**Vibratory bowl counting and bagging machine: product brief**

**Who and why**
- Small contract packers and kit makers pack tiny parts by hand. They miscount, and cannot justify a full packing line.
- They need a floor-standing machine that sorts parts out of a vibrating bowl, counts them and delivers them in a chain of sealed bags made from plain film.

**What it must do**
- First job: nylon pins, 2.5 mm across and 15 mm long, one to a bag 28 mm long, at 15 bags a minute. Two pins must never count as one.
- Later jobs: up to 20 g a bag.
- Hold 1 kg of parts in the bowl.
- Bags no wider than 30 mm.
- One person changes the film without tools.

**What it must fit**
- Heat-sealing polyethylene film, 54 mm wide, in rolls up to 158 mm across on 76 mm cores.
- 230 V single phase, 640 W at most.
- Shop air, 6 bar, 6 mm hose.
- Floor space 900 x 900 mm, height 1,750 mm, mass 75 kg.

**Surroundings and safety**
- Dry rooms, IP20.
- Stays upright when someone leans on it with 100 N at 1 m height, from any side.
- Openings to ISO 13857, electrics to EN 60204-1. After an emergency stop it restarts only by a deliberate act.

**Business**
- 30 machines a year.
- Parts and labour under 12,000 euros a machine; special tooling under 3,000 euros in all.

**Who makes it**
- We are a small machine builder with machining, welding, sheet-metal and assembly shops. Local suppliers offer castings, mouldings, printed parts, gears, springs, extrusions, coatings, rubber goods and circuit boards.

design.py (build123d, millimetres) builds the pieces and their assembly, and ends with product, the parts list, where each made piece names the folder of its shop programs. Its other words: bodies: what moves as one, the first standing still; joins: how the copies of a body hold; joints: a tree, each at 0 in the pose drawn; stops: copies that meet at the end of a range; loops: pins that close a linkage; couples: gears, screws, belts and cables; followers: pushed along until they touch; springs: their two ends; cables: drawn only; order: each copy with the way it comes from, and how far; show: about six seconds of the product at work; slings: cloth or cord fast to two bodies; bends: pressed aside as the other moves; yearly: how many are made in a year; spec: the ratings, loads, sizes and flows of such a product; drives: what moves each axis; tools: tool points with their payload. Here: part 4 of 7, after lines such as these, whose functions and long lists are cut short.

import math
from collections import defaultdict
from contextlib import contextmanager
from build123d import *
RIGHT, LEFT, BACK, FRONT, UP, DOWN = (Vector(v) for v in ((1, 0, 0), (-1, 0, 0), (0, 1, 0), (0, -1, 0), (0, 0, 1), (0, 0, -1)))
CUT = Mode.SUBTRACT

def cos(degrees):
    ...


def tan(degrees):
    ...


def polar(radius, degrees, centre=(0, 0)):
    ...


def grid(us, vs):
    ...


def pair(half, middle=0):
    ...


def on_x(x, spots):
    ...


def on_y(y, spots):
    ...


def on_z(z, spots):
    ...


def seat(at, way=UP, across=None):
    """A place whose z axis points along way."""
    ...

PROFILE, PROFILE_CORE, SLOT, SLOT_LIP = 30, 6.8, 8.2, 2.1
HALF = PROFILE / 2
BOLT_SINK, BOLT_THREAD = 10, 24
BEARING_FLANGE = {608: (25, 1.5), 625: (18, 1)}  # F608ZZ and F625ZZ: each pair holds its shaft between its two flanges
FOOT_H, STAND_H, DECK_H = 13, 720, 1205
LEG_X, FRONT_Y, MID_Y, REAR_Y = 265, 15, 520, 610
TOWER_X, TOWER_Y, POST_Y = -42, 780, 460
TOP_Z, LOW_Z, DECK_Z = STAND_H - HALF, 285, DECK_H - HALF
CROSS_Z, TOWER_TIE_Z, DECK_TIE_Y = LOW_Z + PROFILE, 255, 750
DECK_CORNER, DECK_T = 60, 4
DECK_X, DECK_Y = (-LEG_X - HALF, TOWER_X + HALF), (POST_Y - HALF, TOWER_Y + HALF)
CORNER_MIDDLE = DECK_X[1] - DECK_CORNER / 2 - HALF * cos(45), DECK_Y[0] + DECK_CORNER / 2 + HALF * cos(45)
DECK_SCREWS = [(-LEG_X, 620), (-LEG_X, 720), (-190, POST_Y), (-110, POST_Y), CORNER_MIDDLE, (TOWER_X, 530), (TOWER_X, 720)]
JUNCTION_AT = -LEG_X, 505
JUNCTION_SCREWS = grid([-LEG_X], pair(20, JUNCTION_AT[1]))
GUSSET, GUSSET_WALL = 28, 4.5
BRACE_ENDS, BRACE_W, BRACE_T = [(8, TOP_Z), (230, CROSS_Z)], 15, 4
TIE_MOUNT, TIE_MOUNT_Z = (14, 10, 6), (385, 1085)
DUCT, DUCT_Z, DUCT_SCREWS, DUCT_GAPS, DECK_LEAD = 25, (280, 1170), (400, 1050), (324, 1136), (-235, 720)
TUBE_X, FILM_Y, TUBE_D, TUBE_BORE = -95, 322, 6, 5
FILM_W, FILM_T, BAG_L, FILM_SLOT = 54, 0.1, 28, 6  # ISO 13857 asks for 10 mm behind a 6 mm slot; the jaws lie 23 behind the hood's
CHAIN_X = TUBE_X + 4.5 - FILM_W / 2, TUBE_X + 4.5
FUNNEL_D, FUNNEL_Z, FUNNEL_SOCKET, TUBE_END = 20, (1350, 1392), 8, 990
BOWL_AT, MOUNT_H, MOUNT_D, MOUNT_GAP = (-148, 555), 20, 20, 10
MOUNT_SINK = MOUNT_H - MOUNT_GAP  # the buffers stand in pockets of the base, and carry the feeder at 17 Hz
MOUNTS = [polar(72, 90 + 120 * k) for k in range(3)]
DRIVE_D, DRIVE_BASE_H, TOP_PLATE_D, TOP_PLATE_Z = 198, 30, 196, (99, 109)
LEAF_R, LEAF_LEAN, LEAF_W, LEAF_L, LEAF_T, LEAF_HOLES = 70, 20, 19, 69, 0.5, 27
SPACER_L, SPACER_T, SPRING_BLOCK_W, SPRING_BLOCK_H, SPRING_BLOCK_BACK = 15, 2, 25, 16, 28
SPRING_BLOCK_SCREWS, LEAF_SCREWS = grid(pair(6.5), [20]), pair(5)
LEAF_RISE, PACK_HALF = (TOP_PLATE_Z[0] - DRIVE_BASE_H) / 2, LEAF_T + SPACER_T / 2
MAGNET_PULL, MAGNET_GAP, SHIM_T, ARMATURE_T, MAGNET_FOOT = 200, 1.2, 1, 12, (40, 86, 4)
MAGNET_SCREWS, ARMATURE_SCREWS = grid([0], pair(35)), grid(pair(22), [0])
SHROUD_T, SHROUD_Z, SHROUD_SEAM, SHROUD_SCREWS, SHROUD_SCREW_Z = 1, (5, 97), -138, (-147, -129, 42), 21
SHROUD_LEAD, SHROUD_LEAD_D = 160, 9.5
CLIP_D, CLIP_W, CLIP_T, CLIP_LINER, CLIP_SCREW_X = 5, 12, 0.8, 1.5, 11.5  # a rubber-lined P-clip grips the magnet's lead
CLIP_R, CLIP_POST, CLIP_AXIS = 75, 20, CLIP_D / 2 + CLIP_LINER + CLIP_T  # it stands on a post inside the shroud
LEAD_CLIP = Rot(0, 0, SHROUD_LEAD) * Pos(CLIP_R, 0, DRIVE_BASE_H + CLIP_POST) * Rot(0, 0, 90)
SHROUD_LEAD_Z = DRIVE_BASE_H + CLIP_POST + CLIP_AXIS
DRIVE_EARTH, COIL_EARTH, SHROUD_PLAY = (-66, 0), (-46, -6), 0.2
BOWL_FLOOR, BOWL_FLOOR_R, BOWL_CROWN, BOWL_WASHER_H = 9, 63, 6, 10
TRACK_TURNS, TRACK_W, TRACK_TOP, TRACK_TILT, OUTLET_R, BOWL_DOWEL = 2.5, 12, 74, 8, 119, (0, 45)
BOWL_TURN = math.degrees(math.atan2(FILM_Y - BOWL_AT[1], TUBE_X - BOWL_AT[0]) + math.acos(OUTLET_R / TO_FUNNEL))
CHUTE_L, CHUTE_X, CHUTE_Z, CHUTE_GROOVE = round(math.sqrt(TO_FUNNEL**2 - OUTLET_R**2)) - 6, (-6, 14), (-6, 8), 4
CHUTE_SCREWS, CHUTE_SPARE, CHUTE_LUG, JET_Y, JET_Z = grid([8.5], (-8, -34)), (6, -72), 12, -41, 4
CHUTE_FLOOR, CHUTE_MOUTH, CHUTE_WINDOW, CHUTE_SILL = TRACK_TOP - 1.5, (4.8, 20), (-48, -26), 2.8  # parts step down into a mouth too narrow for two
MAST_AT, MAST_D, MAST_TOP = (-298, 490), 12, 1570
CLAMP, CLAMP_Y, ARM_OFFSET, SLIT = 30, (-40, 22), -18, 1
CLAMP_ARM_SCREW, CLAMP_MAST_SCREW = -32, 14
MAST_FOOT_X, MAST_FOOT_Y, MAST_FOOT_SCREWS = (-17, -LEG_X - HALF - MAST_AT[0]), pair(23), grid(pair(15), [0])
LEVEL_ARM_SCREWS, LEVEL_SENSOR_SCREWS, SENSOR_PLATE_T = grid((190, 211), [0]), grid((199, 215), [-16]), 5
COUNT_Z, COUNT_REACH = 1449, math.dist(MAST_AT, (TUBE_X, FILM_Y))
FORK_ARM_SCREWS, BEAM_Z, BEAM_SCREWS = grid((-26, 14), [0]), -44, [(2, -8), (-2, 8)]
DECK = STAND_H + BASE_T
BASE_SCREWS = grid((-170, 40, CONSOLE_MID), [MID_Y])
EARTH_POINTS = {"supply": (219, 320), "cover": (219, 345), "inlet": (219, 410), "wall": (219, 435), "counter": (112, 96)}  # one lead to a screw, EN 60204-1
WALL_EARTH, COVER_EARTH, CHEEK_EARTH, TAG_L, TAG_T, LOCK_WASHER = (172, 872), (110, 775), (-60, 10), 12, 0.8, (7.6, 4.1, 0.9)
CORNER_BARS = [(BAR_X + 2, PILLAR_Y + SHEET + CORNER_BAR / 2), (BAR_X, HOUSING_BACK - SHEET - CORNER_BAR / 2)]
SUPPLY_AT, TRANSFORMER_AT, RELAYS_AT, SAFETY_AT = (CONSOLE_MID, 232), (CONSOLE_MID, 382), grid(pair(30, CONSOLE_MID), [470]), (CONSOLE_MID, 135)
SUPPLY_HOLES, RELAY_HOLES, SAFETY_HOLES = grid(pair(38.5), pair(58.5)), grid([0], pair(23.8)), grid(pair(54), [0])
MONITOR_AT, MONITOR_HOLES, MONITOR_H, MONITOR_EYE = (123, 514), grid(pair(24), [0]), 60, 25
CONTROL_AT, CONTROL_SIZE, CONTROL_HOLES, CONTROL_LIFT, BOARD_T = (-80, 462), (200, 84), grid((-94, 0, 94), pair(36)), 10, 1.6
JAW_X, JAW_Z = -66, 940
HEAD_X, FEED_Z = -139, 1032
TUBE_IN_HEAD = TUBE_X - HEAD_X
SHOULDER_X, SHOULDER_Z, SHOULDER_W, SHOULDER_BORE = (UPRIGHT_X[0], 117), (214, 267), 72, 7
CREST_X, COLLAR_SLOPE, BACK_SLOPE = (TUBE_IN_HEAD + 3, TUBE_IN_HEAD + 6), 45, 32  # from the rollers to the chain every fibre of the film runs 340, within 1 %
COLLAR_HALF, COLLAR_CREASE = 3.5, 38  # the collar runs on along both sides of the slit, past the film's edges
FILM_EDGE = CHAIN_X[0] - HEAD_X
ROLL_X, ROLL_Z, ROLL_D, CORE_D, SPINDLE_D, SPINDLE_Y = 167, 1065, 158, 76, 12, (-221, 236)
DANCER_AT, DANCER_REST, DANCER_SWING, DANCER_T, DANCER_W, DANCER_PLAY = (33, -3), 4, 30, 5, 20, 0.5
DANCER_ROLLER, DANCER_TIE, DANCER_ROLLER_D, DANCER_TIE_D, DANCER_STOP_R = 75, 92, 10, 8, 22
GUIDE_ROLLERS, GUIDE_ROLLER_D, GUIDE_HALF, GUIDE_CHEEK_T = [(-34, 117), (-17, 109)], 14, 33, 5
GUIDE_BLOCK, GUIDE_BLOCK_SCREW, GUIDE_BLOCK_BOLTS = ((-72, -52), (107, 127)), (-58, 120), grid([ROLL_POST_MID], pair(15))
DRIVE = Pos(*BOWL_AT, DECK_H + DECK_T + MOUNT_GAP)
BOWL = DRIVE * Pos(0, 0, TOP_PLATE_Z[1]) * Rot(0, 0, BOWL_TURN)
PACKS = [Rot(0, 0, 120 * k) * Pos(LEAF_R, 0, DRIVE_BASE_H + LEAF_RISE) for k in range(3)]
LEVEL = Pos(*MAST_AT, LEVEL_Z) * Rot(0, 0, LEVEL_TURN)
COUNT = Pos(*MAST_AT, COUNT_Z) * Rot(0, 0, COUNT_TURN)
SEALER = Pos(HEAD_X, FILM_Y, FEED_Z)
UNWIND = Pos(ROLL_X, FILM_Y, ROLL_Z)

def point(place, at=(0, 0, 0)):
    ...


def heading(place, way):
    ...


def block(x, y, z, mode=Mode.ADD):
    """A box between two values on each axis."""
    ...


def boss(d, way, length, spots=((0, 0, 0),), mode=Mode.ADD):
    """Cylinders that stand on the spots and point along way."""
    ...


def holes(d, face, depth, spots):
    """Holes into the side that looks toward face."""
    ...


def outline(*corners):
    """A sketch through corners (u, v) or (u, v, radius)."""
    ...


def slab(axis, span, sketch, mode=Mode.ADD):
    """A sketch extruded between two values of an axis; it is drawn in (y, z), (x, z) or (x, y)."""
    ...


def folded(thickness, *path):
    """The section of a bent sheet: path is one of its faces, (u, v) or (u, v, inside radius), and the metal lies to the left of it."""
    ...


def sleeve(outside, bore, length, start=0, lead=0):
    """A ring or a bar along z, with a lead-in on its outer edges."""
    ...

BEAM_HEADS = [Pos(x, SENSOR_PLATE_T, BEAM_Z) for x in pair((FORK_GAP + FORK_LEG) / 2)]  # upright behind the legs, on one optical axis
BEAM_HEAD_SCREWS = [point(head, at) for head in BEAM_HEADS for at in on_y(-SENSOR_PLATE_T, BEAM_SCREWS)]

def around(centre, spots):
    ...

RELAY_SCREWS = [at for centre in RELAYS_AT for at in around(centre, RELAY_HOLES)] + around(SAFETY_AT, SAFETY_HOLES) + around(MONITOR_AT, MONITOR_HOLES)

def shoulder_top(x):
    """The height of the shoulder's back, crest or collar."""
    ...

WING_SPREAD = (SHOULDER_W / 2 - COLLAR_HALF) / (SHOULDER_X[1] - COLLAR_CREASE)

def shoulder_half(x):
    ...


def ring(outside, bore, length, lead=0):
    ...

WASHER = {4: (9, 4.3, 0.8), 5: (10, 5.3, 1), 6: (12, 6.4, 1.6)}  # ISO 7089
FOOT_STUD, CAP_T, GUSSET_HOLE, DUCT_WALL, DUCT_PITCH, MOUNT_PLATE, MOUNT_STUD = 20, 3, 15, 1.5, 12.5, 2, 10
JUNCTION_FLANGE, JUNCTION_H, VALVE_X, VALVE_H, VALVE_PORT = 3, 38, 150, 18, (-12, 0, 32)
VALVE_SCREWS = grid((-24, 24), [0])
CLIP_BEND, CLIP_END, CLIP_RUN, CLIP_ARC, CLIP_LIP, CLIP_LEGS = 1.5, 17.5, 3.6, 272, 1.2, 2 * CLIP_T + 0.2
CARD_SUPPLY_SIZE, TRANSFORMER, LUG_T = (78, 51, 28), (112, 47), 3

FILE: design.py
# ======== What the machine works on

CHAIN_END, CHAIN_TOP, PIN = 520, FEED_Z + SHOULDER_Z[1] - 1, (2.5, 15)
BAGS = [JAW_Z - 22 - BAG_L * (k + 0.5) for k in range(13)]
BAG_X, PIN_LEANS = TUBE_X - 6, (5, 45, 20, 15, 100, 70, 100, 50, 35, 45, 105, 30, 10)


def make_film_roll():
    return ring(ROLL_D, CORE_D, FILM_W)


def film_run(*rollers):
    """Corners of the film's path round rollers (x, z, radius); a negative radius has the film on its left."""
    ways = [math.degrees(math.atan2(b[1] - a[1], b[0] - a[0]) - math.asin((b[2] - a[2]) / math.dist(a[:2], b[:2]))) for a, b in zip(rollers, rollers[1:])]
    corners = [polar(rollers[0][2], ways[0] - 90, rollers[0])]
    for roller, before, after in zip(rollers[1:], ways, ways[1:]):
        wrap = (after - before) % 360
        count = math.ceil(wrap / 50)
        corners += [polar(roller[2] / cos(wrap / count / 2), before + wrap * (k + 0.5) / count - 90, roller) for k in range(count)]
    return corners + [polar(rollers[-1][2], ways[-1] - 90, rollers[-1])]


FILM_LIFT = 0.3  # the film is drawn this far off the shoulder


def film_section(x, middle, knee, edge):
    """The film across its run: its middle's height, then (y, z) of its fold over the shoulder and of its edge."""
    under, over = ([(y + skin, z + skin) for y, z in (knee, edge)] for skin in (0, FILM_T))
    half = under + over[::-1]
    return Plane.YZ.offset(x) * outline((0, middle), *half, (0, middle + FILM_T), *[(-y, z) for y, z in half[::-1]])


def make_film_web():
    r, half, head = ROLL_D / 2, FILM_W / 2, UNWIND.inverse() * SEALER
    dancer = (*polar(DANCER_ROLLER, DANCER_REST, DANCER_AT), DANCER_ROLLER_D / 2 + FILM_T)
    crest = point(head, (CREST_X[1], 0, SHOULDER_Z[1] + 2 * FILM_LIFT))
    path = film_run((0, 0, -r), dancer, (0, 0, r + 4 * FILM_T), (*GUIDE_ROLLERS[1], GUIDE_ROLLER_D / 2 + FILM_T), (crest.X, crest.Z, 0))
    rise = (crest.Z - path[-2][1]) / (path[-2][0] - crest.X)
    flat, wing = GUIDE_BLOCK[0][1] - head.position.X, COLLAR_CREASE + (half - 1 - COLLAR_HALF) / WING_SPREAD

    def middle(x):
        return SHOULDER_Z[1] + 2 * FILM_LIFT - (x - CREST_X[1]) * rise if x > CREST_X[1] else shoulder_top(x) + 2 * FILM_LIFT

    def knee(x):
        return shoulder_half(x) + FILM_LIFT, shoulder_top(x) + FILM_LIFT

    def edge(x):  # it runs straight from the wing to the collar's end
        start, end = (Vector(knee(at)) + Vector(2 * FILM_LIFT, -FILM_LIFT) for at in (wing, FILM_EDGE))
        return tuple(start + (end - start) * (wing - x) / (wing - FILM_EDGE))[:2]

    sections = [film_section(flat, middle(flat) - FILM_T, (half - 1, middle(flat) - 1.2 * FILM_T), (half - FILM_T, middle(flat) - 1.4 * FILM_T))]
    sections += [film_section(x, middle(x), knee(x), edge(x)) for x in (wing, *CREST_X[::-1], COLLAR_CREASE, FILM_EDGE)]
    with BuildPart() as part:
        slab("y", pair(half), folded(FILM_T, *[(*at, 2) for at in path]))
        split(bisect_by=Plane.YZ.offset(GUIDE_BLOCK[0][1]))
        loft([head * section for section in sections], ruled=True)
        holes(SHOULDER_BORE, DOWN, SHOULDER_W, [point(head, (TUBE_IN_HEAD, 0, SHOULDER_Z[0]))])
        with Locations(head):
            block((FILM_EDGE, TUBE_IN_HEAD), pair(SLIT / 2), SHOULDER_Z, CUT)
    return part.part


def make_bag_chain():
    def pillows(skin):
        for z in BAGS:
            half, swell = BAG_L / 2 - 4 + skin, PIN[0] / 2 + skin
            yield outline((swell, z - half + 2), (swell, z + half - 2), (0, z + half), (-swell, z + half - 2), (-swell, z - half + 2), (0, z - half))

    (edge, fold), crest = CHAIN_X, HEAD_X + CREST_X[0]
    with BuildPart() as part:
        block((edge, TUBE_X), pair(FILM_T), (CHAIN_END, CHAIN_TOP))
        block((TUBE_X, fold), pair(FILM_T), (CHAIN_END, FEED_Z + SHOULDER_Z[0] - 1))
        boss(TUBE_D + 2 * FILM_T, UP, CHAIN_TOP - TUBE_END, [(TUBE_X, 0, TUBE_END)])
        slab("y", pair(TUBE_D), outline((crest, CHAIN_TOP), (edge, CHAIN_TOP), (edge, CHAIN_TOP - (crest - edge) * tan(COLLAR_SLOPE))), CUT)  # it begins at the collar
        holes(TUBE_D, UP, CHAIN_TOP - TUBE_END, [(TUBE_X, 0, CHAIN_TOP)])
        for outside, inside in zip(pillows(2 * FILM_T), pillows(0)):
            slab("x", pair(9.5, BAG_X), outside)
            slab("x", pair(9, BAG_X), inside, CUT)
        holes(1, FRONT, 2, [(BAG_X + 7, -2, z + 7) for z in BAGS])  # vents
    return part.part


def make_counted_pin():
    with BuildPart() as part:
        sleeve(PIN[0], 0, PIN[1], -PIN[1] / 2)
    return part.part


# ======== Bought: units as their data sheets draw them

GEAR_MOTOR_D = 56  # gearbox diameter
GEAR_MOTOR_MOTOR = 52  # motor diameter
GEAR_MOTOR_GEAR = 61.5  # gearbox length, longer with each stage
GEAR_MOTOR_CAN = 92  # motor length behind it
GEAR_MOTOR_ENC = 0  # encoder's length behind the motor, without its plug; 0 without one
GEAR_MOTOR_SHAFT = 12  # shaft diameter
GEAR_MOTOR_FLAT = 11  # shaft thickness at the flat
GEAR_MOTOR_CUT = 25  # length of the flat
GEAR_MOTOR_E = 32  # shaft length from the front face
GEAR_MOTOR_BOSS = 32  # centring boss diameter
GEAR_MOTOR_BH = 4  # centring boss height
GEAR_MOTOR_PCD = 44  # bolt circle
GEAR_MOTOR_N = 4  # tapped holes
GEAR_MOTOR_MS = 5  # thread of the holes
GEAR_MOTOR_DEEP = 10  # depth of the holes


def make_gear_motor_gearbox():
    with BuildPart() as box:
        with Locations((0, 0, -GEAR_MOTOR_GEAR / 2)):
            Cylinder(GEAR_MOTOR_D / 2, GEAR_MOTOR_GEAR)
        chamfer(box.edges(), 0.4)
        with BuildSketch(Plane.XY.offset(-GEAR_MOTOR_DEEP - 1), Plane.XY.offset(2 - GEAR_MOTOR_GEAR)):
            Circle(GEAR_MOTOR_D / 2)
            Circle(GEAR_MOTOR_D / 2 - 0.4, mode=Mode.SUBTRACT)
        extrude(amount=0.5, mode=Mode.SUBTRACT)  # joints of front cover, ring gear and motor flange
        with Locations((0, 0, GEAR_MOTOR_BH / 2)):
            Cylinder(GEAR_MOTOR_BOSS / 2, GEAR_MOTOR_BH)
        with PolarLocations(GEAR_MOTOR_PCD / 2, GEAR_MOTOR_N, 45):
            Cylinder(GEAR_MOTOR_MS / 2, 2 * GEAR_MOTOR_DEEP, mode=Mode.SUBTRACT)
        Cylinder(GEAR_MOTOR_SHAFT / 2 + 0.1, 2 * GEAR_MOTOR_DEEP, mode=Mode.SUBTRACT)
    return box.part


def make_gear_motor_motor():
    end = -GEAR_MOTOR_GEAR - GEAR_MOTOR_CAN
    with BuildPart() as motor:
        with Locations((0, 0, end + GEAR_MOTOR_CAN / 2)):
            Cylinder(GEAR_MOTOR_MOTOR / 2, GEAR_MOTOR_CAN)
        fillet(motor.edges().group_by(Axis.Z)[0], GEAR_MOTOR_MOTOR * 0.03)
        with Locations((0, 0, end + GEAR_MOTOR_CAN * 0.45)):
            Cylinder(GEAR_MOTOR_MOTOR / 2 + 0.08, GEAR_MOTOR_CAN * 0.6)  # flux ring rolled round the can
        if GEAR_MOTOR_ENC:
            with Locations((0, 0, end - GEAR_MOTOR_ENC / 2)):
                Cylinder(GEAR_MOTOR_MOTOR * 0.45, GEAR_MOTOR_ENC)  # encoder under its cap
            with Locations((0, -GEAR_MOTOR_MOTOR * 0.2, end - GEAR_MOTOR_ENC - 2)):
                Box(15, 5, 5)  # six-way plug
            with Locations((0, -GEAR_MOTOR_MOTOR * 0.2, end - GEAR_MOTOR_ENC - 3)):
                Box(13, 3.6, 4, mode=Mode.SUBTRACT)
        else:
            with Locations((0, 0, end - 1)):
                Cylinder(GEAR_MOTOR_MOTOR * 0.16, 2)  # rear bearing
            with Locations((GEAR_MOTOR_MOTOR * 0.33, 0, end - 2.5), (-GEAR_MOTOR_MOTOR * 0.33, 0, end - 2.5)):
                Box(0.5, GEAR_MOTOR_MOTOR * 0.09, 7)  # terminals
    return motor.part


def make_gear_motor_shaft():
    with BuildPart() as shaft:
        with Locations((0, 0, (GEAR_MOTOR_E - GEAR_MOTOR_DEEP) / 2)):
            Cylinder(GEAR_MOTOR_SHAFT / 2, GEAR_MOTOR_E + GEAR_MOTOR_DEEP)
        chamfer(shaft.edges().group_by(Axis.Z)[-1], 0.4)
        with Locations((GEAR_MOTOR_FLAT, 0, GEAR_MOTOR_E - GEAR_MOTOR_CUT / 2)):
            Box(GEAR_MOTOR_SHAFT, GEAR_MOTOR_SHAFT, GEAR_MOTOR_CUT, mode=Mode.SUBTRACT)  # the flat
    return shaft.part


RELAY_L = 60  # length
RELAY_W = 45  # width
RELAY_H = 23  # height
RELAY_BASE = 3  # metal base's thickness
RELAY_PITCH = 47.6  # between the two mounting holes
RELAY_HOLE = 4.5  # mounting hole, and slot at the other end
RELAY_TY = 12.7  # terminals, from the middle line
RELAY_M1 = 4  # mains terminal screws, M
RELAY_M2 = 3  # control terminal screws, M


def make_relay_base():
    with BuildPart() as base:
        with Locations((0, 0, RELAY_BASE / 2)):
            Box(RELAY_L, RELAY_W, RELAY_BASE)
        fillet(base.edges().filter_by(Axis.Z), 2)
        with Locations((-RELAY_PITCH / 2, 0, RELAY_BASE), (RELAY_PITCH / 2, 0, RELAY_BASE)):
            Hole(RELAY_HOLE / 2)
        with Locations((RELAY_PITCH / 2 + 10, 0, RELAY_BASE / 2)):
            Box(20, RELAY_HOLE, RELAY_BASE, mode=Mode.SUBTRACT)
    return base.part


def make_relay_body():
    tall = RELAY_H - RELAY_BASE
    seat = RELAY_BASE + 0.55 * tall  # the terminals' level
    with BuildPart() as body:
        with Locations((0, 0, RELAY_BASE + tall / 2)):
            Box(RELAY_L - 1, RELAY_W - 1, tall)
        fillet(body.edges().filter_by(Axis.Z), 2)
        fillet(body.faces().sort_by(Axis.Z)[-1].edges(), 0.8)
        for end in (-1, 1):
            with Locations((end * RELAY_PITCH / 2, 0, RELAY_BASE + tall / 2)):  # room for the mounting screw's head
                Cylinder(RELAY_HOLE + 0.5, tall, mode=Mode.SUBTRACT)
            with Locations((end * (RELAY_PITCH / 2 + 10), 0, RELAY_BASE + tall / 2)):
                Box(20, 2 * RELAY_HOLE + 1, tall, mode=Mode.SUBTRACT)
            with Locations(*[(end * (RELAY_PITCH / 2 + 3), side * RELAY_TY, seat + 10) for side in (-1, 1)]):
                Box(17, 11, 20, mode=Mode.SUBTRACT)
        with Locations((8, 0, RELAY_H)):
            Cylinder(1.5, 2, mode=Mode.SUBTRACT)
    return body.part


def make_relay_terminals():
    seat = RELAY_BASE + 0.55 * (RELAY_H - RELAY_BASE)
    with BuildPart() as terminals:
        for end, size in ((-1, RELAY_M1), (1, RELAY_M2)):
            for side in (-1, 1):
                with Locations((end * (RELAY_PITCH / 2 + 0.5), side * RELAY_TY, seat + 0.5)):
                    Box(10, 9, 1)
                with Locations((end * (RELAY_PITCH / 2 + 0.5), side * RELAY_TY, seat + 1 + 0.35 * size)):
                    Cylinder(size, 0.7 * size)
                with Locations((end * (RELAY_PITCH / 2 + 0.5), side * RELAY_TY, seat + 1 + 0.7 * size)):
                    Box(0.3 * size, 1.3 * size, 0.6 * size, mode=Mode.SUBTRACT)
                    Box(1.3 * size, 0.3 * size, 0.6 * size, mode=Mode.SUBTRACT)
    return terminals.part


def make_bowl_controller():  # in a relay's housing
    with BuildPart() as part:
        add([make_relay_base(), make_relay_body(), make_relay_terminals()])
    return part.part


def make_relay_lamp():
    with BuildPart() as lamp:
        with Locations((8, 0, RELAY_H - 0.5)):
            Cylinder(1.5, 1)
    return lamp.part


PSU_L = 159  # length
PSU_W = 97  # width
PSU_H = 30  # height
PSU_HOLES = [[-58.5, -38.5], [-58.5, 38.5], [58.5, -38.5], [58.5, 38.5]]  # threaded holes in the base, x and y
PSU_THREAD = 3  # their thread
PSU_SCREW_IN = 3  # how deep a screw may enter the base
PSU_ENDS = 7  # screw terminals
PSU_PITCH = 9.5  # terminals, centre to centre
PSU_STEP = 17  # length of the terminals' end
PSU_VENTS = [16, 10]  # ventilation holes along and across
PSU_VENT_X = -8.5  # middle of the ventilation holes
PSU_FAN = []  # fan diameter; none if it cools by itself


def make_psu_supply():
    edge = PSU_L / 2 - PSU_STEP  # the cover ends here, the terminals begin
    side = -PSU_W / 2 + 3 + PSU_ENDS * PSU_PITCH / 2  # middle of the terminals
    low = Align.CENTER, Align.CENTER, Align.MIN
    with BuildPart() as supply:
        with Locations((-PSU_STEP / 2, 0, 0)):
            Box(PSU_L - PSU_STEP, PSU_W, PSU_H, align=low)
        Box(PSU_L, PSU_W, 1.5, align=low)
        with Locations((edge + PSU_STEP / 2 - 1, side, 0)):
            Box(PSU_STEP - 2, PSU_ENDS * PSU_PITCH + 1.5, PSU_H - 13, align=low)
        with Locations(*[(edge + PSU_STEP / 2 - 1, side + (k - PSU_ENDS / 2) * PSU_PITCH, 0) for k in range(PSU_ENDS + 1)]):
            Box(PSU_STEP - 2, 1.5, PSU_H - 5, align=low)
        with Locations(*[(edge + PSU_STEP / 2, side + (k + 0.5 - PSU_ENDS / 2) * PSU_PITCH, PSU_H - 13) for k in range(PSU_ENDS)]):
            Cylinder(PSU_PITCH * 0.35, 2.5, align=low)  # terminal screws
        with Locations(*[(edge + PSU_STEP / 2, side + (k + 0.5 - PSU_ENDS / 2) * PSU_PITCH, PSU_H - 10.5) for k in range(PSU_ENDS)]):
            Box(PSU_PITCH * 0.6, 1, 1.6, mode=Mode.SUBTRACT)
        with Locations(Location((edge, PSU_W / 2 - 5, PSU_H / 2), (0, 90, 0))):
            Cylinder(2.5, 4, align=low)  # trims the output voltage
        with Locations((PSU_VENT_X, 0, PSU_H)):
            with GridLocations(8, 8, *PSU_VENTS):
                Cylinder(2.5, 2, mode=Mode.SUBTRACT)
        for fan in PSU_FAN:
            with BuildSketch(Plane.XY.offset(PSU_H)):
                with Locations((-PSU_L / 2 + fan / 2 + 8, 0)):
                    for r in (1, 0.78, 0.56):
                        Circle(r * fan / 2)
                        Circle(r * fan / 2 - 4, mode=Mode.SUBTRACT)
                    Rectangle(fan, 3, mode=Mode.SUBTRACT)
                    Rectangle(3, fan, mode=Mode.SUBTRACT)
            extrude(amount=-1, mode=Mode.SUBTRACT)
        with Locations(*[(x, y, 0) for x, y in PSU_HOLES]):
            Cylinder(PSU_THREAD / 2, PSU_SCREW_IN, align=low, mode=Mode.SUBTRACT)
    return supply.part


def make_psu_terminal_cover():
    edge = PSU_L / 2 - PSU_STEP
    with BuildPart() as cover:
        with Locations((edge + 0.3, -PSU_W / 2 + 3 + PSU_ENDS * PSU_PITCH / 2, PSU_H - 0.5)):
            Box(PSU_STEP - 0.3, PSU_ENDS * PSU_PITCH + 1.5, 1.2, align=(Align.MIN, Align.CENTER, Align.MAX))
        with Locations((PSU_L / 2, -PSU_W / 2 + 3 + PSU_ENDS * PSU_PITCH / 2, PSU_H - 0.5)):
            Box(1.2, PSU_ENDS * PSU_PITCH + 1.5, 7, align=(Align.MAX, Align.CENTER, Align.MAX))
    return cover.part


IEC_W = 50  # overall width
IEC_H = 51.5  # overall height
IEC_CORE = 31  # width of the flange without its screw lugs
IEC_T = 3  # flange thickness
IEC_CUT_W = 27.5  # cut-out width
IEC_CUT_H = 47.5  # cut-out height
IEC_CUT_R = 2  # largest corner radius of the cut-out
IEC_SCREWS = [-20, 20]  # screws from the middle, along x; none if it snaps in
IEC_SCREW = 3.4  # screw hole, countersunk for M3
IEC_CLIPS = []  # sides with a snap, -1 and 1; none if it is screwed
IEC_PANEL = 5  # panel thickness (snap-in: exact, screwed: the most)
IEC_INLET_Y = -13.5  # middle of the inlet from the middle of the cut-out
IEC_FUSE_Y = [0.3]  # middle of the fuse drawer; none without a fuse
IEC_SWITCH_Y = 14  # middle of the switch
IEC_TILT = 9  # the rocker's tilt to either side
IEC_BEHIND = 24  # depth of the body behind the panel's outside
IEC_TAB = 4.8  # tab width, 0.8 thick
IEC_TAB_L = 8  # tab length


def make_iec_inlet():
    floor = IEC_T - 16.5  # the pins stand on it
    with BuildPart() as inlet:
        with BuildSketch():
            RectangleRounded(IEC_CORE, IEC_H, 2)
            for x in IEC_SCREWS:
                with Locations((x, 0)):
                    Circle(IEC_W / 2 - abs(x))
            make_hull()
        extrude(amount=IEC_T)
        with BuildSketch():
            RectangleRounded(IEC_CUT_W - 0.4, IEC_CUT_H - 0.4, IEC_CUT_R + 0.3)
        extrude(amount=-IEC_BEHIND)
        with BuildSketch(Plane.XY.offset(IEC_T)):
            with Locations((0, IEC_INLET_Y)):
                Polygon((-12.3, -8.3), (12.3, -8.3), (12.3, 3.3), (7.3, 8.3), (-7.3, 8.3), (-12.3, 3.3), align=None)
        extrude(amount=-16.5, mode=Mode.SUBTRACT)
        with Locations((-7, IEC_INLET_Y - 2, floor - 0.5), (7, IEC_INLET_Y - 2, floor - 0.5), (0, IEC_INLET_Y + 2, floor - 0.5)):
            Box(2, 4, 15.5, align=(Align.CENTER, Align.CENTER, Align.MIN))
        with Locations((-7, IEC_INLET_Y - 2, -IEC_BEHIND), (7, IEC_INLET_Y - 2, -IEC_BEHIND), (0, IEC_INLET_Y + 2, -IEC_BEHIND), *[(x, IEC_SWITCH_Y + y, -IEC_BEHIND) for x in (-4, 4) for y in (-3.5, 3.5)]):
            Box(0.8, IEC_TAB, 2 * IEC_TAB_L)
        with Locations((0, IEC_SWITCH_Y, IEC_T)):
            Box(19.2, 13, 18, mode=Mode.SUBTRACT)  # the rocker's well
        for x in IEC_SCREWS:
            with Locations((x, 0, IEC_T)):
                CounterSinkHole(IEC_SCREW / 2, 3.2)
        for side in IEC_CLIPS:  # snaps that spring out behind the panel
            with BuildSketch(Plane.XZ):
                Polygon((side * (IEC_CUT_W / 2 - 0.5), -IEC_PANEL - 0.1), (side * (IEC_CUT_W / 2 + 1), -IEC_PANEL - 0.1), (side * (IEC_CUT_W / 2 - 0.5), -IEC_PANEL - 7), align=None)
            extrude(amount=4, both=True)
        for y in IEC_FUSE_Y:
            with BuildSketch(Plane.XY.offset(IEC_T)):
                with Locations((0, y)):
                    Rectangle(24, 8)
                    Rectangle(23, 7, mode=Mode.SUBTRACT)
                with Locations((0, y - 3)):
                    Rectangle(7, 2)  # notch to pull the drawer out
            extrude(amount=-1.5, mode=Mode.SUBTRACT)
    return inlet.part


def make_iec_rocker():
    with BuildPart() as rocker:
        with BuildSketch(Plane.XZ):
            Polygon((-8.8, 3.2), (0, 1.8), (8.8, 3.2), (8.2, -3), (-8.2, -3), align=None)
        extrude(amount=6.3, both=True)
    return rocker.part.moved(Location((0, IEC_SWITCH_Y, IEC_T - 1), (0, -IEC_TILT, 0)))


ESTOP_D = 22  # threaded body in the hole
ESTOP_COLLAR = 29.5  # collar diameter
ESTOP_COLLAR_H = 11  # collar height
ESTOP_HEAD = 40  # mushroom head diameter
ESTOP_HEAD_H = 19  # head height
ESTOP_RISE = 39  # head's top above the panel, without a key
ESTOP_TRAVEL = 5  # travel to the latch
ESTOP_KEY_D = 0  # lock barrel in the head, 0 for twist release
ESTOP_PANEL = 2  # panel thickness that it is drawn for
ESTOP_MAX_PANEL = 5  # thickest panel
ESTOP_NUT = 29  # fixing ring diameter
ESTOP_NUT_H = 6  # fixing ring height
ESTOP_DEEP = 47  # depth behind the panel's front, without solder tabs
ESTOP_BLOCK_W = 10  # width of one contact block
ESTOP_BLOCK_L = 38  # length of the contact blocks
ESTOP_BLOCKS = 2  # contact blocks side by side
ESTOP_SCREW = 5.5  # head of a terminal screw, turned from behind (0: solder tabs)
ESTOP_TERM_W = 0  # solder tab's width (0: screw terminals)
ESTOP_TERM_T = 0  # solder tab's thickness
ESTOP_TERM_L = 0  # solder tab's length


def make_estop_body():
    with BuildPart() as body:
        Cylinder(ESTOP_COLLAR / 2, ESTOP_COLLAR_H, align=(Align.CENTER, Align.CENTER, Align.MIN))
        fillet(body.edges().group_by(Axis.Z)[-1], 1.2)
        Cylinder(ESTOP_D / 2, ESTOP_MAX_PANEL + ESTOP_NUT_H + 2, rotation=(180, 0, 0), align=(Align.CENTER, Align.CENTER, Align.MIN))
        with Locations((0, 0, ESTOP_COLLAR_H)):
            Cylinder(0.41 * ESTOP_D + 0.15, 2 * ESTOP_TRAVEL + 2, mode=Mode.SUBTRACT)  # the head's stem slides here
    return body.part


def make_estop_head():
    with BuildPart() as head:
        with Locations((0, 0, ESTOP_RISE - ESTOP_HEAD_H / 2)):
            Cylinder(ESTOP_HEAD / 2, ESTOP_HEAD_H)
        fillet(head.edges().group_by(Axis.Z)[-1], 0.5 * ESTOP_HEAD_H)
        fillet(head.edges().group_by(Axis.Z)[0], 1.5)
        with Locations((0, 0, ESTOP_COLLAR_H - 0.8)):
            Cylinder(0.41 * ESTOP_D, ESTOP_RISE - ESTOP_COLLAR_H - 2, align=(Align.CENTER, Align.CENTER, Align.MIN))
        if ESTOP_KEY_D:
            with Locations((0, 0, ESTOP_RISE - 1)):
                Cylinder(ESTOP_KEY_D / 2, 5, align=(Align.CENTER, Align.CENTER, Align.MIN))
            with Locations((0, 0, ESTOP_RISE + 4)):
                Box(2, 0.55 * ESTOP_KEY_D, 6, mode=Mode.SUBTRACT)  # keyway
        else:
            with BuildSketch(Plane.XY.offset(ESTOP_RISE)):  # arrows that show the way to turn
                for a in (0, 120, 240):
                    SlotArc(CenterArc((0, 0), 0.19 * ESTOP_HEAD, a, 60), 0.035 * ESTOP_HEAD)
                    with Locations(Location((0.19 * ESTOP_HEAD * math.cos(math.radians(a)), 0.19 * ESTOP_HEAD * math.sin(math.radians(a)), 0), (0, 0, a + 30))):
                        RegularPolygon(0.07 * ESTOP_HEAD, 3)
            extrude(amount=-0.7, mode=Mode.SUBTRACT)
    return head.part


def make_estop_nut():
    with BuildPart() as nut:
        with Locations((0, 0, -ESTOP_PANEL - ESTOP_NUT_H / 2)):
            Cylinder(ESTOP_NUT / 2, ESTOP_NUT_H)
            with PolarLocations(ESTOP_NUT / 2, 12):
                Cylinder(0.05 * ESTOP_NUT, ESTOP_NUT_H, mode=Mode.SUBTRACT)
            Cylinder(ESTOP_D / 2, ESTOP_NUT_H, mode=Mode.SUBTRACT)
    return nut.part


def make_estop_contacts():
    top = -ESTOP_MAX_PANEL - ESTOP_NUT_H - 2
    with BuildPart() as contacts:
        with Locations((0, 0, top - 3)):
            Box(ESTOP_COLLAR, ESTOP_COLLAR, 6)  # coupling on the body's end
        fillet(contacts.edges().filter_by(Axis.Z), 2)
        with Locations((0, 0, (top - 6 - ESTOP_DEEP) / 2)):
            with GridLocations(ESTOP_BLOCK_W, 0, ESTOP_BLOCKS, 1):
                Box(ESTOP_BLOCK_W - 0.3, ESTOP_BLOCK_L, ESTOP_DEEP + top - 6)
        if ESTOP_SCREW:
            with GridLocations(ESTOP_BLOCK_W, ESTOP_BLOCK_L, ESTOP_BLOCKS, 2):
                with Locations((0, 0, 8 - ESTOP_DEEP)):
                    Box(4.5, 12, 4.5, mode=Mode.SUBTRACT)  # the wire goes in at the block's end
            with GridLocations(ESTOP_BLOCK_W, ESTOP_BLOCK_L - 10, ESTOP_BLOCKS, 2):
                with Locations((0, 0, -ESTOP_DEEP)):
                    Cylinder(ESTOP_SCREW / 2 + 0.5, 6, mode=Mode.SUBTRACT)
                with Locations((0, 0, 2.2 - ESTOP_DEEP)):
                    Cylinder(ESTOP_SCREW / 2, 2.4)  # terminal screw, sunk
                with Locations((0, 0, 1 - ESTOP_DEEP)):
                    Box(ESTOP_SCREW, 1, 1.6, mode=Mode.SUBTRACT)
        else:
            with Locations((0, 0, -ESTOP_DEEP - ESTOP_TERM_L / 2)):
                with GridLocations(ESTOP_BLOCK_W, ESTOP_BLOCK_L - 1.6 * ESTOP_TERM_W, ESTOP_BLOCKS, 2):
                    Box(ESTOP_TERM_W, ESTOP_TERM_T, ESTOP_TERM_L)
    return contacts.part


FLANGED_BORE = 10  # shaft diameter
FLANGED_OD = 16  # outside diameter
FLANGED_L = 10  # length in all, flange included
FLANGED_FLANGE = 22  # flange diameter
FLANGED_T = 3  # flange thickness
FLANGED_CH = 0.4  # chamfers


def make_flanged_bush():
    with BuildPart() as bush:
        with Locations((0, 0, FLANGED_T - FLANGED_L)):
            Cylinder(FLANGED_OD / 2, FLANGED_L, align=(Align.CENTER, Align.CENTER, Align.MIN))
        Cylinder(FLANGED_FLANGE / 2, FLANGED_T, align=(Align.CENTER, Align.CENTER, Align.MIN))
        Cylinder(FLANGED_BORE / 2, 3 * FLANGED_L, mode=Mode.SUBTRACT)
        rims = bush.edges().filter_by(GeomType.CIRCLE).group_by(Axis.Z)
        chamfer(rims[0] + rims[-1], FLANGED_CH)
    return bush.part


POST_M = 3  # both threads, major diameter
POST_PITCH = 0.5  # thread pitch
POST_L = 10  # length of the hexagon, the height that it gives
POST_STUD = 6  # stud length
POST_AF = 5.5  # width across flats
POST_DEPTH = 6  # female thread depth


def make_post_standoff():
    up, down = (Align.CENTER, Align.CENTER, Align.MIN), (Align.CENTER, Align.CENTER, Align.MAX)
    with BuildPart() as standoff:
        Cylinder(0.59 * POST_AF, POST_L, align=up)
        chamfer(standoff.edges().filter_by(GeomType.CIRCLE), 0.08 * POST_AF)  # turned ends, which cut the hexagon's corners
        with BuildSketch():
            RegularPolygon(POST_AF / 2, 6, major_radius=False, rotation=30)
        extrude(amount=POST_L, mode=Mode.INTERSECT)
        with Locations((0, 0, POST_L)):
            Cylinder(POST_M / 2, POST_DEPTH, align=down, mode=Mode.SUBTRACT)  # female thread, at its major diameter
        Cylinder(POST_M / 2 - 0.65 * POST_PITCH, 1.5 * POST_PITCH, align=down)  # undercut
        with Locations((0, 0, -1.5 * POST_PITCH)):
            Cylinder(POST_M / 2, POST_STUD - 1.5 * POST_PITCH, align=down)  # stud
        chamfer(standoff.edges().group_by(Axis.Z)[0], 0.6 * POST_PITCH)
    return standoff.part


# Cable gland M16 x 1.5
GLAND_D = 16  # entry thread, major diameter
GLAND_TL = 8  # length of the entry thread, from the hexagon
GLAND_RING = 1  # sealing ring under the hexagon, squeezed
GLAND_S = 19  # spanner size of body and dome nut
GLAND_H = 23  # height above the panel, tightened
GLAND_HEX = 5.5  # top of the body's hexagon above the panel
GLAND_NECK = 16.1  # neck inside the dome nut
GLAND_SEAL = 13.2  # outside of the seal
GLAND_CMAX = 10  # thickest cable
GLAND_NS = 22  # spanner size of the locknut
GLAND_NT = 5  # thickness of the locknut
GLAND_PANEL = 2  # panel between sealing ring and locknut, as drawn


def gland_helper(s, z, h):
    with BuildPart() as hexagon:
        with Locations((0, 0, z)):
            Cylinder(0.578 * s, h, align=(Align.CENTER, Align.CENTER, Align.MIN))
        chamfer(hexagon.faces().sort_by(Axis.Z)[-1].edges(), 0.05 * s)
        with BuildSketch(Plane.XY.offset(z)):
            RegularPolygon(s / 2, 6, major_radius=False)
        extrude(amount=h, mode=Mode.INTERSECT)
    return hexagon.part

def make_gland_body():
    r, top, end = GLAND_D / 2, 0.66 * GLAND_H, GLAND_RING - GLAND_TL
    with BuildPart() as body:
        add(gland_helper(GLAND_S, GLAND_RING, GLAND_HEX - GLAND_RING))
        with BuildSketch(Plane.XZ):  # entry thread below, neck for the dome nut above
            Polygon((0, end), (r - 0.7, end), (r, end + 0.7), (r, GLAND_RING + 0.5), (GLAND_NECK / 2, GLAND_RING + 0.5), (GLAND_NECK / 2, top), (0, top), align=None)
        revolve(axis=Axis.Z)
        with BuildSketch(Plane.XZ):  # cable bore, and the pocket of the seal
            Polygon((0, -GLAND_TL - 1), (GLAND_CMAX / 2 + 0.4, -GLAND_TL - 1), (GLAND_CMAX / 2 + 0.4, GLAND_HEX), (GLAND_SEAL / 2, GLAND_HEX), (GLAND_SEAL / 2, top + 1), (0, top + 1), align=None)
        revolve(axis=Axis.Z, mode=Mode.SUBTRACT)
    return body.part


def make_gland_seal():
    with BuildPart() as seal:
        with BuildSketch(Plane.XZ):
            Polygon((GLAND_CMAX / 2, GLAND_HEX), (GLAND_SEAL / 2 - 0.05, GLAND_HEX), (GLAND_SEAL / 2 - 0.05, 0.7 * GLAND_H), (GLAND_CMAX / 2 + 0.6, 0.93 * GLAND_H), (GLAND_CMAX / 2, 0.93 * GLAND_H), align=None)
        revolve(axis=Axis.Z)
        with BuildSketch():  # the sealing ring under the hexagon
            Circle(GLAND_S / 2)
            Circle(GLAND_D / 2 + 0.1, mode=Mode.SUBTRACT)
        extrude(amount=GLAND_RING)
    return seal.part


def make_gland_dome_nut():
    low, mouth = GLAND_HEX + 1, GLAND_CMAX / 2 + 0.7
    with BuildPart() as nut:
        add(gland_helper(GLAND_S, low, 0.64 * GLAND_H - low))
        with BuildSketch(Plane.XZ):  # the rounded dome
            with BuildLine():
                Polyline((0, low), (0.48 * GLAND_S, low), (0.48 * GLAND_S, 0.7 * GLAND_H))
                RadiusArc((0.48 * GLAND_S, 0.7 * GLAND_H), (mouth + 0.5, GLAND_H), -0.42 * GLAND_S)
                Polyline((mouth + 0.5, GLAND_H), (0, GLAND_H), (0, low))
            make_face()
        revolve(axis=Axis.Z)
        with BuildSketch(Plane.XZ):  # thread, then the cone that squeezes the seal
            Polygon((0, low - 1), (GLAND_NECK / 2 + 0.05, low - 1), (GLAND_NECK / 2 + 0.05, 0.67 * GLAND_H), (GLAND_SEAL / 2, 0.7 * GLAND_H + 0.1), (mouth, 0.93 * GLAND_H), (mouth, GLAND_H + 1), (0, GLAND_H + 1), align=None)
        revolve(axis=Axis.Z, mode=Mode.SUBTRACT)
    return nut.part


def make_gland_locknut():
    with BuildPart() as nut:
        add(gland_helper(GLAND_NS, GLAND_PANEL, GLAND_NT), rotation=(180, 0, 0))
        Cylinder(GLAND_D / 2 + 0.05, 4 * GLAND_H, mode=Mode.SUBTRACT)
    return nut.part


# ======== Assembly: each copy is entered once, with its place, its body and its way in
# Set screws, shoulder screws, and all screws and nuts of the bowl feeder go in with medium thread-locking compound.

HERE = Location()
ISO = {"Cap screw": "ISO4762", "Black cap screw": "ISO4762", "Button screw": "ISO7380", "Sunk screw": "ISO10642", "Set screw": "ISO4026", "Hex screw": "ISO4017"}
PLACES, BODIES, JOINS, STANDARD, ORDER = defaultdict(list), {"frame": []}, [], {}, []
BENCH = {"datum": HERE, "body": "frame", "steps": ORDER}


def xyz(vector):
    return [round(v, 3) for v in Vector(vector)]


@contextmanager
def bench(**changes):
    before = dict(BENCH)
    BENCH.update(changes)
    yield
    BENCH.update(before)


def on(place=HERE, body=None):
    """The datum and the body of the copies that are entered within."""
    return bench(datum=BENCH["datum"] * place, body=body or BENCH["body"])


def step(names, way, travel, **how):
    """A step of the order; a list of moves in place of way is a path."""
    if isinstance(way, list):
        how["path"] = [xyz(heading(BENCH["datum"], move)) for move in way]
    elif way:
        how.update({"from": xyz(heading(BENCH["datum"], way)), "travel": travel})
    BENCH["steps"].append({"put": list(names), **how})
    return names


@contextmanager
def group(name, way, travel, **how):
    """What is entered within is built aside, and goes in as one."""
    steps = []
    with bench(steps=steps):
        yield
    ORDER.append({"group": name, "steps": steps})
    step(["@" + name], way, travel, **how)


def enter(piece, place, body=None):
    PLACES[piece].append(BENCH["datum"] * place)
    name = f"{piece}-{len(PLACES[piece])}"
    BODIES.setdefault(body or BENCH["body"], []).append(name)
    return name


def put(piece, *places, way=UP, travel=40, **how):
    return step([enter(piece, place) for place in places or [HERE]], way, travel, **how)


def unit(way, travel, *parts):
    """The parts (piece, place, body) of a bought unit, which go in together."""
    return step([enter(*part) for part in parts], way, travel)


def join(kind, names, others):
    JOINS.extend([name, others[k % len(others)], kind] for k, name in enumerate(names))
    return names


def stood(piece, face, travel, spots, across=None):
    """Copies whose z axis points along face, and which come from there."""
    return put(piece, *[seat(at, face, across) for at in spots], way=face, travel=travel)


def standard(piece, size, finish="stainless steel"):
    STANDARD[piece] = {"bought": size, "finish": finish}
    return piece


def screws(kind, m, length, face, spots, washer=False, room=2):
    """Screws on the side that looks toward face."""
    if washer:
        spots = washers(m, face, spots)
    finish = "blackened steel" if kind in ("Black cap screw", "Set screw") else "stainless steel"
    return stood(standard(f"{kind} M{m}x{length}", f"{ISO[kind]} M{m}x{length}", finish), face, length + room, spots)


def sunk_in(m, face, spots, sink=None):
    """The floors of counterbores."""
    return [Vector(at) - face * (sink or m + 0.5) for at in spots]


def washers(m, face, spots):
    stood(standard(f"Washer M{m}", f"ISO7089 M{m}"), face, 5, spots)
    return [Vector(at) + face * WASHER[m][2] for at in spots]


def nuts(m, face, spots, travel=10):
    return stood(standard(f"Nut M{m}", f"ISO4032 M{m}"), face, travel, spots)


def set_screw(m, length, face, axis, radius):
    """A set screw whose tip bears on a shaft."""
    return screws("Set screw", m, length, face, [Vector(axis) + face * (radius + length)])


def slot_nuts(m, face, groove, spots):
    """Hammer nuts, dropped into a profile's slot and given a quarter turn."""
    for at in spots:
        turn = {"at": xyz(point(BENCH["datum"], at)), "axis": xyz(heading(BENCH["datum"], face)), "angle": 90}
        put(f"Hammer nut M{m}", seat(Vector(at) - face * SLOT_LIP, face, groove), way=face, travel=10, turn=turn)


def bearing(size, place, way, housing, turns_with, held="press", travel=20):
    names = unit(way, travel, (f"Bearing {size} outer ring", place), (f"Bearing {size} inner ring", place, turns_with))
    join(held, names[:1], housing)
    return names[1:]


def flanged(size, face, at, housing, turns_with):
    """A bearing that is pressed in until its flange lies on the side that looks toward face."""
    return bearing(size, seat(Vector(at) + face * BEARING_FLANGE[size][1], -face), face, housing, turns_with)


def earth_tags(face, spots, across):
    """Ring terminals, each under a lock washer."""
    stood("Earth tag", face, 10, spots, across)
    stood("Lock washer M4", face, 10, [Vector(at) + face * TAG_T for at in spots])
    return [Vector(at) + face * (TAG_T + LOCK_WASHER[2]) for at in spots]


def earth_points(face, spots, across):
    screws("Button screw", 4, 8, face, earth_tags(face, spots, across))


def along_x(x, y, z):
    return seat((x, y, z), RIGHT, BACK)


def along_y(x, y, z):
    return seat((x, y, z), BACK, RIGHT)


def bolts(face, *spots):
    """M8 bolts through a profile, at spots on its axis."""
    screws("Cap screw", 8, 40, face, [Vector(at) + face * (HALF - BOLT_SINK) for at in spots])


def gusset(corner, a, b, groove=None):
    """An angle bracket with its legs along a and b."""
    corner = Vector(corner)
    slot_nuts(6, b, a, [corner + a * GUSSET_HOLE])
    slot_nuts(6, a, groove or b, [corner + b * GUSSET_HOLE])
    names = put("Gusset", seat(corner, b, a), way=(a + b).normalized(), travel=20)
    for face, leg in ((b, a), (a, b)):
        screws("Button screw", 6, 12, face, [corner + leg * GUSSET_HOLE + face * GUSSET_WALL], room=GUSSET)
    return names


INSIDE = LEG_X - HALF


def build_stand():
    start, top, low = FRONT_Y + HALF, TOP_Z - HALF, LOW_Z - HALF
    put("Left tower leg", Pos(-LEG_X, TOWER_Y, FOOT_H))
    put("Left top rail", along_y(-LEG_X, start, TOP_Z), way=FRONT)
    put("Left low rail", along_y(-LEG_X, start, LOW_Z), way=FRONT)
    bolts(BACK, (-LEG_X, TOWER_Y, TOP_Z), (-LEG_X, TOWER_Y, LOW_Z))
    put("Tower tie", along_x(-INSIDE, TOWER_Y, TOWER_TIE_Z), way=RIGHT)
    leg = put("Right tower leg", Pos(TOWER_X, TOWER_Y, FOOT_H), way=RIGHT)
    bolts(RIGHT, (TOWER_X, TOWER_Y, TOWER_TIE_Z))
    for at in on_x(TOWER_X + HALF, grid([TOWER_Y], TIE_MOUNT_Z)):
        join("clamp", put("Tie mount", seat(at, RIGHT, UP), way=RIGHT, travel=10, turn={"at": list(at), "axis": list(RIGHT), "angle": 90}), leg)
    legs = put("Front leg", Pos(-LEG_X, FRONT_Y, FOOT_H) * Rot(0, 0, 180), way=FRONT)
    rails = [(FRONT_Y, TOP_Z), (FRONT_Y, LOW_Z), (MID_Y, TOP_Z), (REAR_Y, TOP_Z)]
    put("Cross rail", *[along_x(-INSIDE, *at) for at in rails], way=RIGHT)
    bolts(LEFT, *on_x(-LEG_X, rails + [(TOWER_Y, TOWER_TIE_Z)]))
    legs += put("Front leg", Pos(LEG_X, FRONT_Y, FOOT_H), way=RIGHT)
    put("Right top rail", along_y(LEG_X, start, TOP_Z), way=RIGHT)
    legs += put("Rear leg", Pos(LEG_X, REAR_Y, FOOT_H), way=RIGHT)
    put("Right low rail", along_y(LEG_X, start, LOW_Z), way=RIGHT)
    put("Cross rail", along_x(-INSIDE, REAR_Y, CROSS_Z), way=BACK)
    bolts(RIGHT, *on_x(LEG_X, rails + [(REAR_Y, CROSS_Z)]))
    bolts(BACK, (LEG_X, REAR_Y, LOW_Z))
    for side in (LEFT, RIGHT):
        gusset((side.X * INSIDE, FRONT_Y, top), -side, DOWN)
        gusset((side.X * INSIDE, REAR_Y, CROSS_Z - HALF), -side, DOWN, BACK if side == LEFT else DOWN)
        for z in (top, low):
            gusset((side.X * LEG_X, start, z), BACK, DOWN)
    gusset((LEG_X, REAR_Y - HALF, top), FRONT, DOWN)
    ends = on_y(REAR_Y - HALF, BRACE_ENDS)
    slot_nuts(6, FRONT, RIGHT, ends)
    stood("Brace", FRONT, 20, ends[:1], Vector(ends[1]) - Vector(ends[0]))
    screws("Button screw", 6, 12, FRONT, on_y(REAR_Y - HALF - BRACE_T, BRACE_ENDS))
    tops = [(-LEG_X, FRONT_Y), (LEG_X, FRONT_Y), (LEG_X, REAR_Y)]
    put("Levelling foot", *[Pos(*at, FOOT_H) for at in tops + grid((-LEG_X, TOWER_X), [TOWER_Y])], way=DOWN, travel=25)
    join("press", stood("End cap", UP, 12, on_z(STAND_H, tops), RIGHT), legs)


def build_tower():
    under, front = DECK_Z - HALF, DECK_Y[0]
    put("Tower post", Pos(-LEG_X, POST_Y, STAND_H), way=LEFT)
    foot = gusset((-LEG_X, front, STAND_H), FRONT, UP)
    join("press", put("Gusset cap", seat((-LEG_X, front, STAND_H), UP, FRONT), way=(FRONT + UP).normalized()), foot)
    rail = put("Left deck rail", along_y(-LEG_X, front, DECK_Z))
    put("Tower tie", along_x(-INSIDE, DECK_TIE_Y, DECK_Z))
    put("Right deck rail", along_y(TOWER_X, front + DECK_CORNER, DECK_Z))
    put("Front deck rail", along_x(-INSIDE, POST_Y, DECK_Z))
    bolts(UP, *on_z(DECK_Z, grid((-LEG_X, TOWER_X), [TOWER_Y])))
    bolts(LEFT, *on_z(DECK_Z, grid([-LEG_X], (POST_Y, DECK_TIE_Y))))
    bolts(RIGHT, (TOWER_X, DECK_TIE_Y, DECK_Z))
    gusset((-LEG_X, POST_Y + HALF, under), BACK, DOWN)
    join("press", stood("End cap", FRONT, 12, [(-LEG_X, front, DECK_Z)], RIGHT), rail)
    slant, outward = Vector(polar(1, 45)), Vector(polar(1, -45))
    put("Corner deck rail", seat(Vector(DECK_X[1] - DECK_CORNER, front, DECK_Z) - outward * HALF, slant, outward))
    for x, y in DECK_SCREWS + JUNCTION_SCREWS:
        slot_nuts(4, UP, slant if (x, y) == CORNER_MIDDLE else RIGHT if y == POST_Y else BACK, [(x, y, DECK_H)])
    grommets(DECK_T, UP, on_z(DECK_H + DECK_T, [DECK_LEAD]), put("Deck plate", Pos(*BOWL_AT, DECK_H)))
    screws("Sunk screw", 4, 12, UP, on_z(DECK_H + DECK_T, DECK_SCREWS))
    put("Deck connector", Pos(*JUNCTION_AT, DECK_H + DECK_T))
    screws("Button screw", 4, 14, UP, on_z(DECK_H + DECK_T + JUNCTION_FLANGE, JUNCTION_SCREWS))
    slot_nuts(4, RIGHT, UP, on_x(-INSIDE, grid([TOWER_Y], DUCT_SCREWS)))
    put("Duct", Pos(-INSIDE, TOWER_Y, DUCT_Z[0]), way=RIGHT)
    screws("Button screw", 4, 8, RIGHT, on_x(DUCT_WALL - INSIDE, grid([TOWER_Y], DUCT_SCREWS)))
    put("Duct lid", Pos(-INSIDE, TOWER_Y, DUCT_Z[0]), way=RIGHT)
    with on(Pos(VALVE_X, REAR_Y, STAND_H)):
        slot_nuts(4, UP, RIGHT, on_z(0, VALVE_SCREWS))
        put("Air valve")
        screws("Cap screw", 4, 25, UP, on_z(VALVE_H, VALVE_SCREWS))


CHUTE = BOWL * Pos(OUTLET_R, 0, CHUTE_FLOOR)
ELBOW = CHUTE * seat((CHUTE_X[1], JET_Y, JET_Z), RIGHT, DOWN + FRONT)


def spring_blocks(flip):
    for pack in PACKS:
        with on(pack * Rot(flip, 0, 0)):
            put("Spring block")
            screws("Cap screw", 5, 25, UP, on_z(SPRING_BLOCK_H - LEAF_RISE, SPRING_BLOCK_SCREWS))


def build_feeder():
    low, high = TOP_PLATE_Z
    with on(DRIVE), group("bowl drive", UP, 30):
        put("Drive base")
        for x, y in MOUNTS:
            unit(DOWN, 25, ("Mount stud", seat((x, y, MOUNT_SINK), DOWN)), ("Mount rubber", Pos(x, y, MOUNT_PLATE - MOUNT_GAP)), ("Mount stud", Pos(x, y, -MOUNT_GAP)))
        spring_blocks(0)
        earth_points(UP, on_z(DRIVE_BASE_H, [DRIVE_EARTH]), FRONT)
        earth_points(UP, on_z(DRIVE_BASE_H, [COIL_EARTH]), BACK)
        put("Gap shim", Pos(0, 0, DRIVE_BASE_H))
        put("Magnet", Pos(0, 0, DRIVE_BASE_H + SHIM_T))
        screws("Cap screw", 5, 16, UP, on_z(DRIVE_BASE_H + SHIM_T + MAGNET_FOOT[2], MAGNET_SCREWS))
        with on(LEAD_CLIP):
            put("Spacer 5x10x20", Pos(CLIP_SCREW_X, 0, -CLIP_POST))
            unit(UP, 20, ("Lead clip", HERE), ("Lead clip liner", HERE))
            screws("Cap screw", 5, 30, UP, [(CLIP_SCREW_X, 0, CLIP_LEGS)], washer=True)
        for pack in PACKS:
            with on(pack * Rot(-LEAF_LEAN, 0, 0)):
                for y in (PACK_HALF - LEAF_T, -PACK_HALF):
                    put("Leaf spring", Pos(0, y, 0), way=FRONT, travel=10)
                    put("Leaf spacer", Pos(0, y - SPACER_T, -LEAF_HOLES), way=FRONT, travel=10)
                screws("Cap screw", 4, 12, FRONT, on_y(-PACK_HALF - SPACER_T, grid(LEAF_SCREWS, [-LEAF_HOLES])))
        with on(body="bowl"):
            with group("top plate", UP, 60):
                plate = put("Top plate", Pos(0, 0, low))
                spring_blocks(180)
                earth_points(DOWN, on_z(low, [DRIVE_EARTH]), FRONT)
                put("Armature", Pos(0, 0, low), way=DOWN)
                screws("Sunk screw", 5, 20, UP, on_z(high, ARMATURE_SCREWS))
                join("press", stood(standard("Dowel 6x12", "ISO2338 6x12"), UP, 15, [point(Rot(0, 0, BOWL_TURN), (*BOWL_DOWEL, high - 7))]), plate)
            for pack in PACKS:
                with on(pack * Rot(180 - LEAF_LEAN, 0, 0)):
                    put("Leaf spacer", *[Pos(0, y, -LEAF_HOLES) for y in (-SPACER_T / 2, -PACK_HALF - SPACER_T)], way=RIGHT)
                    screws("Cap screw", 4, 12, FRONT, on_y(-PACK_HALF - SPACER_T, grid(LEAF_SCREWS, [-LEAF_HOLES])))
        shroud = put("Shroud", travel=110)
        join("snap", stood("Lead grommet", Vector(polar(1, SHROUD_LEAD)), 10, [(*polar(DRIVE_D / 2 + SHROUD_T, SHROUD_LEAD), SHROUD_LEAD_Z)]), shroud)
        for angle in SHROUD_SCREWS:
            screws("Button screw", 5, 10, Vector(polar(1, angle)), [(*polar(DRIVE_D / 2 + SHROUD_T, angle), SHROUD_SCREW_Z)])
    with on(DRIVE):
        nuts(6, DOWN, on_z(-MOUNT_GAP - DECK_T, MOUNTS), 40)
    with on(BOWL, "bowl"):
        bowl = put("Bowl", travel=20)
        join("glue", put("Track lining", travel=90), bowl)
        put("Bowl washer", Pos(0, 0, BOWL_FLOOR + BOWL_CROWN))
        screws("Cap screw", 8, 35, UP, [(0, 0, BOWL_FLOOR + BOWL_CROWN + BOWL_WASHER_H)])
    with on(CHUTE, "bowl"):
        chute = put("Chute", travel=20)
        join("glue", put("Chute lining", travel=20), chute)
        screws("Black cap screw", 4, 30, UP, on_z(CHUTE_Z[1], CHUTE_SCREWS))
        screws("Black cap screw", 3, 6, UP, [(*CHUTE_SPARE, CHUTE_Z[1])])
        nuts(4, DOWN, on_z(CHUTE_Z[0] - CHUTE_LUG, CHUTE_SCREWS), 5)
    with on(ELBOW, "bowl"):
        put("Air elbow", travel=10)


def cross_clamp(arm):
    put("Cross clamp", travel=150)
    screws("Cap screw", 5, 20, LEFT, sunk_in(5, LEFT, [(-CLAMP / 2, CLAMP_MAST_SCREW, 0)]))
    names = put(arm, Pos(0, ARM_OFFSET, 0), way=RIGHT, travel=70)
    screws("Cap screw", 5, 20, UP, sunk_in(5, UP, [(0, CLAMP_ARM_SCREW, CLAMP / 2)]))
    return names


def cable_ties(bar_name, *places):
    join("tie", put("Cable tie", *places, way=None, in_place="tied"), bar_name)


LEVEL_TIES, COUNT_TIES, MAST_TIES = (36, 145), (50, 175), (1286, 1379)


def build_mast():
    with on(Pos(*MAST_AT, DECK_Z)):
        slot_nuts(6, LEFT, BACK, on_x(MAST_FOOT_X[1], MAST_FOOT_SCREWS))
        foot = put("Mast foot", way=LEFT)
        mast = join("clamp", put("Mast", Pos(0, 0, -HALF)), foot)
        screws("Cap screw", 6, 35, LEFT, sunk_in(6, LEFT, on_x(MAST_FOOT_X[0], MAST_FOOT_SCREWS)))
    with on(COUNT):
        arm = cross_clamp("Count arm")
        with on(Pos(COUNT_REACH, ARM_OFFSET + MAST_D / 2, 0)):
            with group("counting fork", [BACK * 8, UP * 80], 0):
                put("Count fork")
                put("Beam head", *BEAM_HEADS, way=BACK)
                screws("Button screw", 3, 12, FRONT, BEAM_HEAD_SCREWS)
            screws("Button screw", 4, 16, BACK, on_y(SENSOR_PLATE_T, FORK_ARM_SCREWS))
        join("clamp", mast + arm, ["Cross clamp-1"])
        cable_ties(arm, *[seat((x, ARM_OFFSET, 0), RIGHT, UP) for x in COUNT_TIES])
    with on(LEVEL):
        arm = cross_clamp("Level arm")
        with on(Pos(0, ARM_OFFSET - MAST_D / 2, 0)):
            put("Level plate", way=FRONT)
            put("Level sensor", way=BACK)
            screws("Button screw", 4, 16, FRONT, on_y(-SENSOR_PLATE_T, LEVEL_ARM_SCREWS + LEVEL_SENSOR_SCREWS[1:]))
            screws("Button screw", 4, 16, FRONT, on_y(-SENSOR_PLATE_T, LEVEL_SENSOR_SCREWS[:1]), washer=True)
        join("clamp", mast + arm, ["Cross clamp-2"])
        cable_ties(arm, *[seat((x, ARM_OFFSET, 0), RIGHT, DOWN) for x in LEVEL_TIES])
    cable_ties(mast, *[Pos(*MAST_AT, z) * Rot(0, 0, -45) for z in MAST_TIES])


def relay(place):
    unit(UP, 25, *[(f"Relay {name}", place) for name in ("base", "body", "terminals", "lamp")])


def build_base():
    slot_nuts(6, UP, RIGHT, on_z(STAND_H, BASE_SCREWS))
    with group("base", UP, 40):
        put("Base plate", Pos(0, 0, STAND_H))
        put("Corner bar", *[Pos(*at, DECK) for at in CORNER_BARS])
        screws("Cap screw", 5, 16, DOWN, on_z(STAND_H, CORNER_BARS[:1]))
        screws("Sunk screw", 5, 16, DOWN, on_z(STAND_H, CORNER_BARS[1:]))
        unit(UP, 40, *[(piece, Pos(*SUPPLY_AT, DECK) * Rot(0, 0, 90)) for piece in ("Power supply", "Power supply cover")])
        screws("Button screw", 3, 8, DOWN, on_z(STAND_H, around(SUPPLY_AT, SUPPLY_HOLES)))
        put("Transformer", Pos(*TRANSFORMER_AT, DECK))
        screws("Cap screw", 6, 55, UP, on_z(DECK + TRANSFORMER[1], [TRANSFORMER_AT]), washer=True)
        for at in RELAYS_AT:
            relay(Pos(*at, DECK) * Rot(0, 0, 90))
        put("Safety relay", Pos(*SAFETY_AT, DECK))
        put("Heater monitor", Pos(*MONITOR_AT, DECK))
        screws("Button screw", 4, 8, UP, on_z(DECK + LUG_T, RELAY_SCREWS))
        earth_points(UP, on_z(DECK, EARTH_POINTS.values()), BACK)
        posts = around(CONTROL_AT, CONTROL_HOLES)
        stood("Board post", UP, 10, on_z(DECK, posts))
        put("Control board", Pos(*CONTROL_AT, DECK + CONTROL_LIFT))
        screws("Button screw", 3, 6, UP, on_z(DECK + CONTROL_LIFT + BOARD_T, posts))
    screws("Button screw", 6, 14, UP, on_z(DECK, BASE_SCREWS))
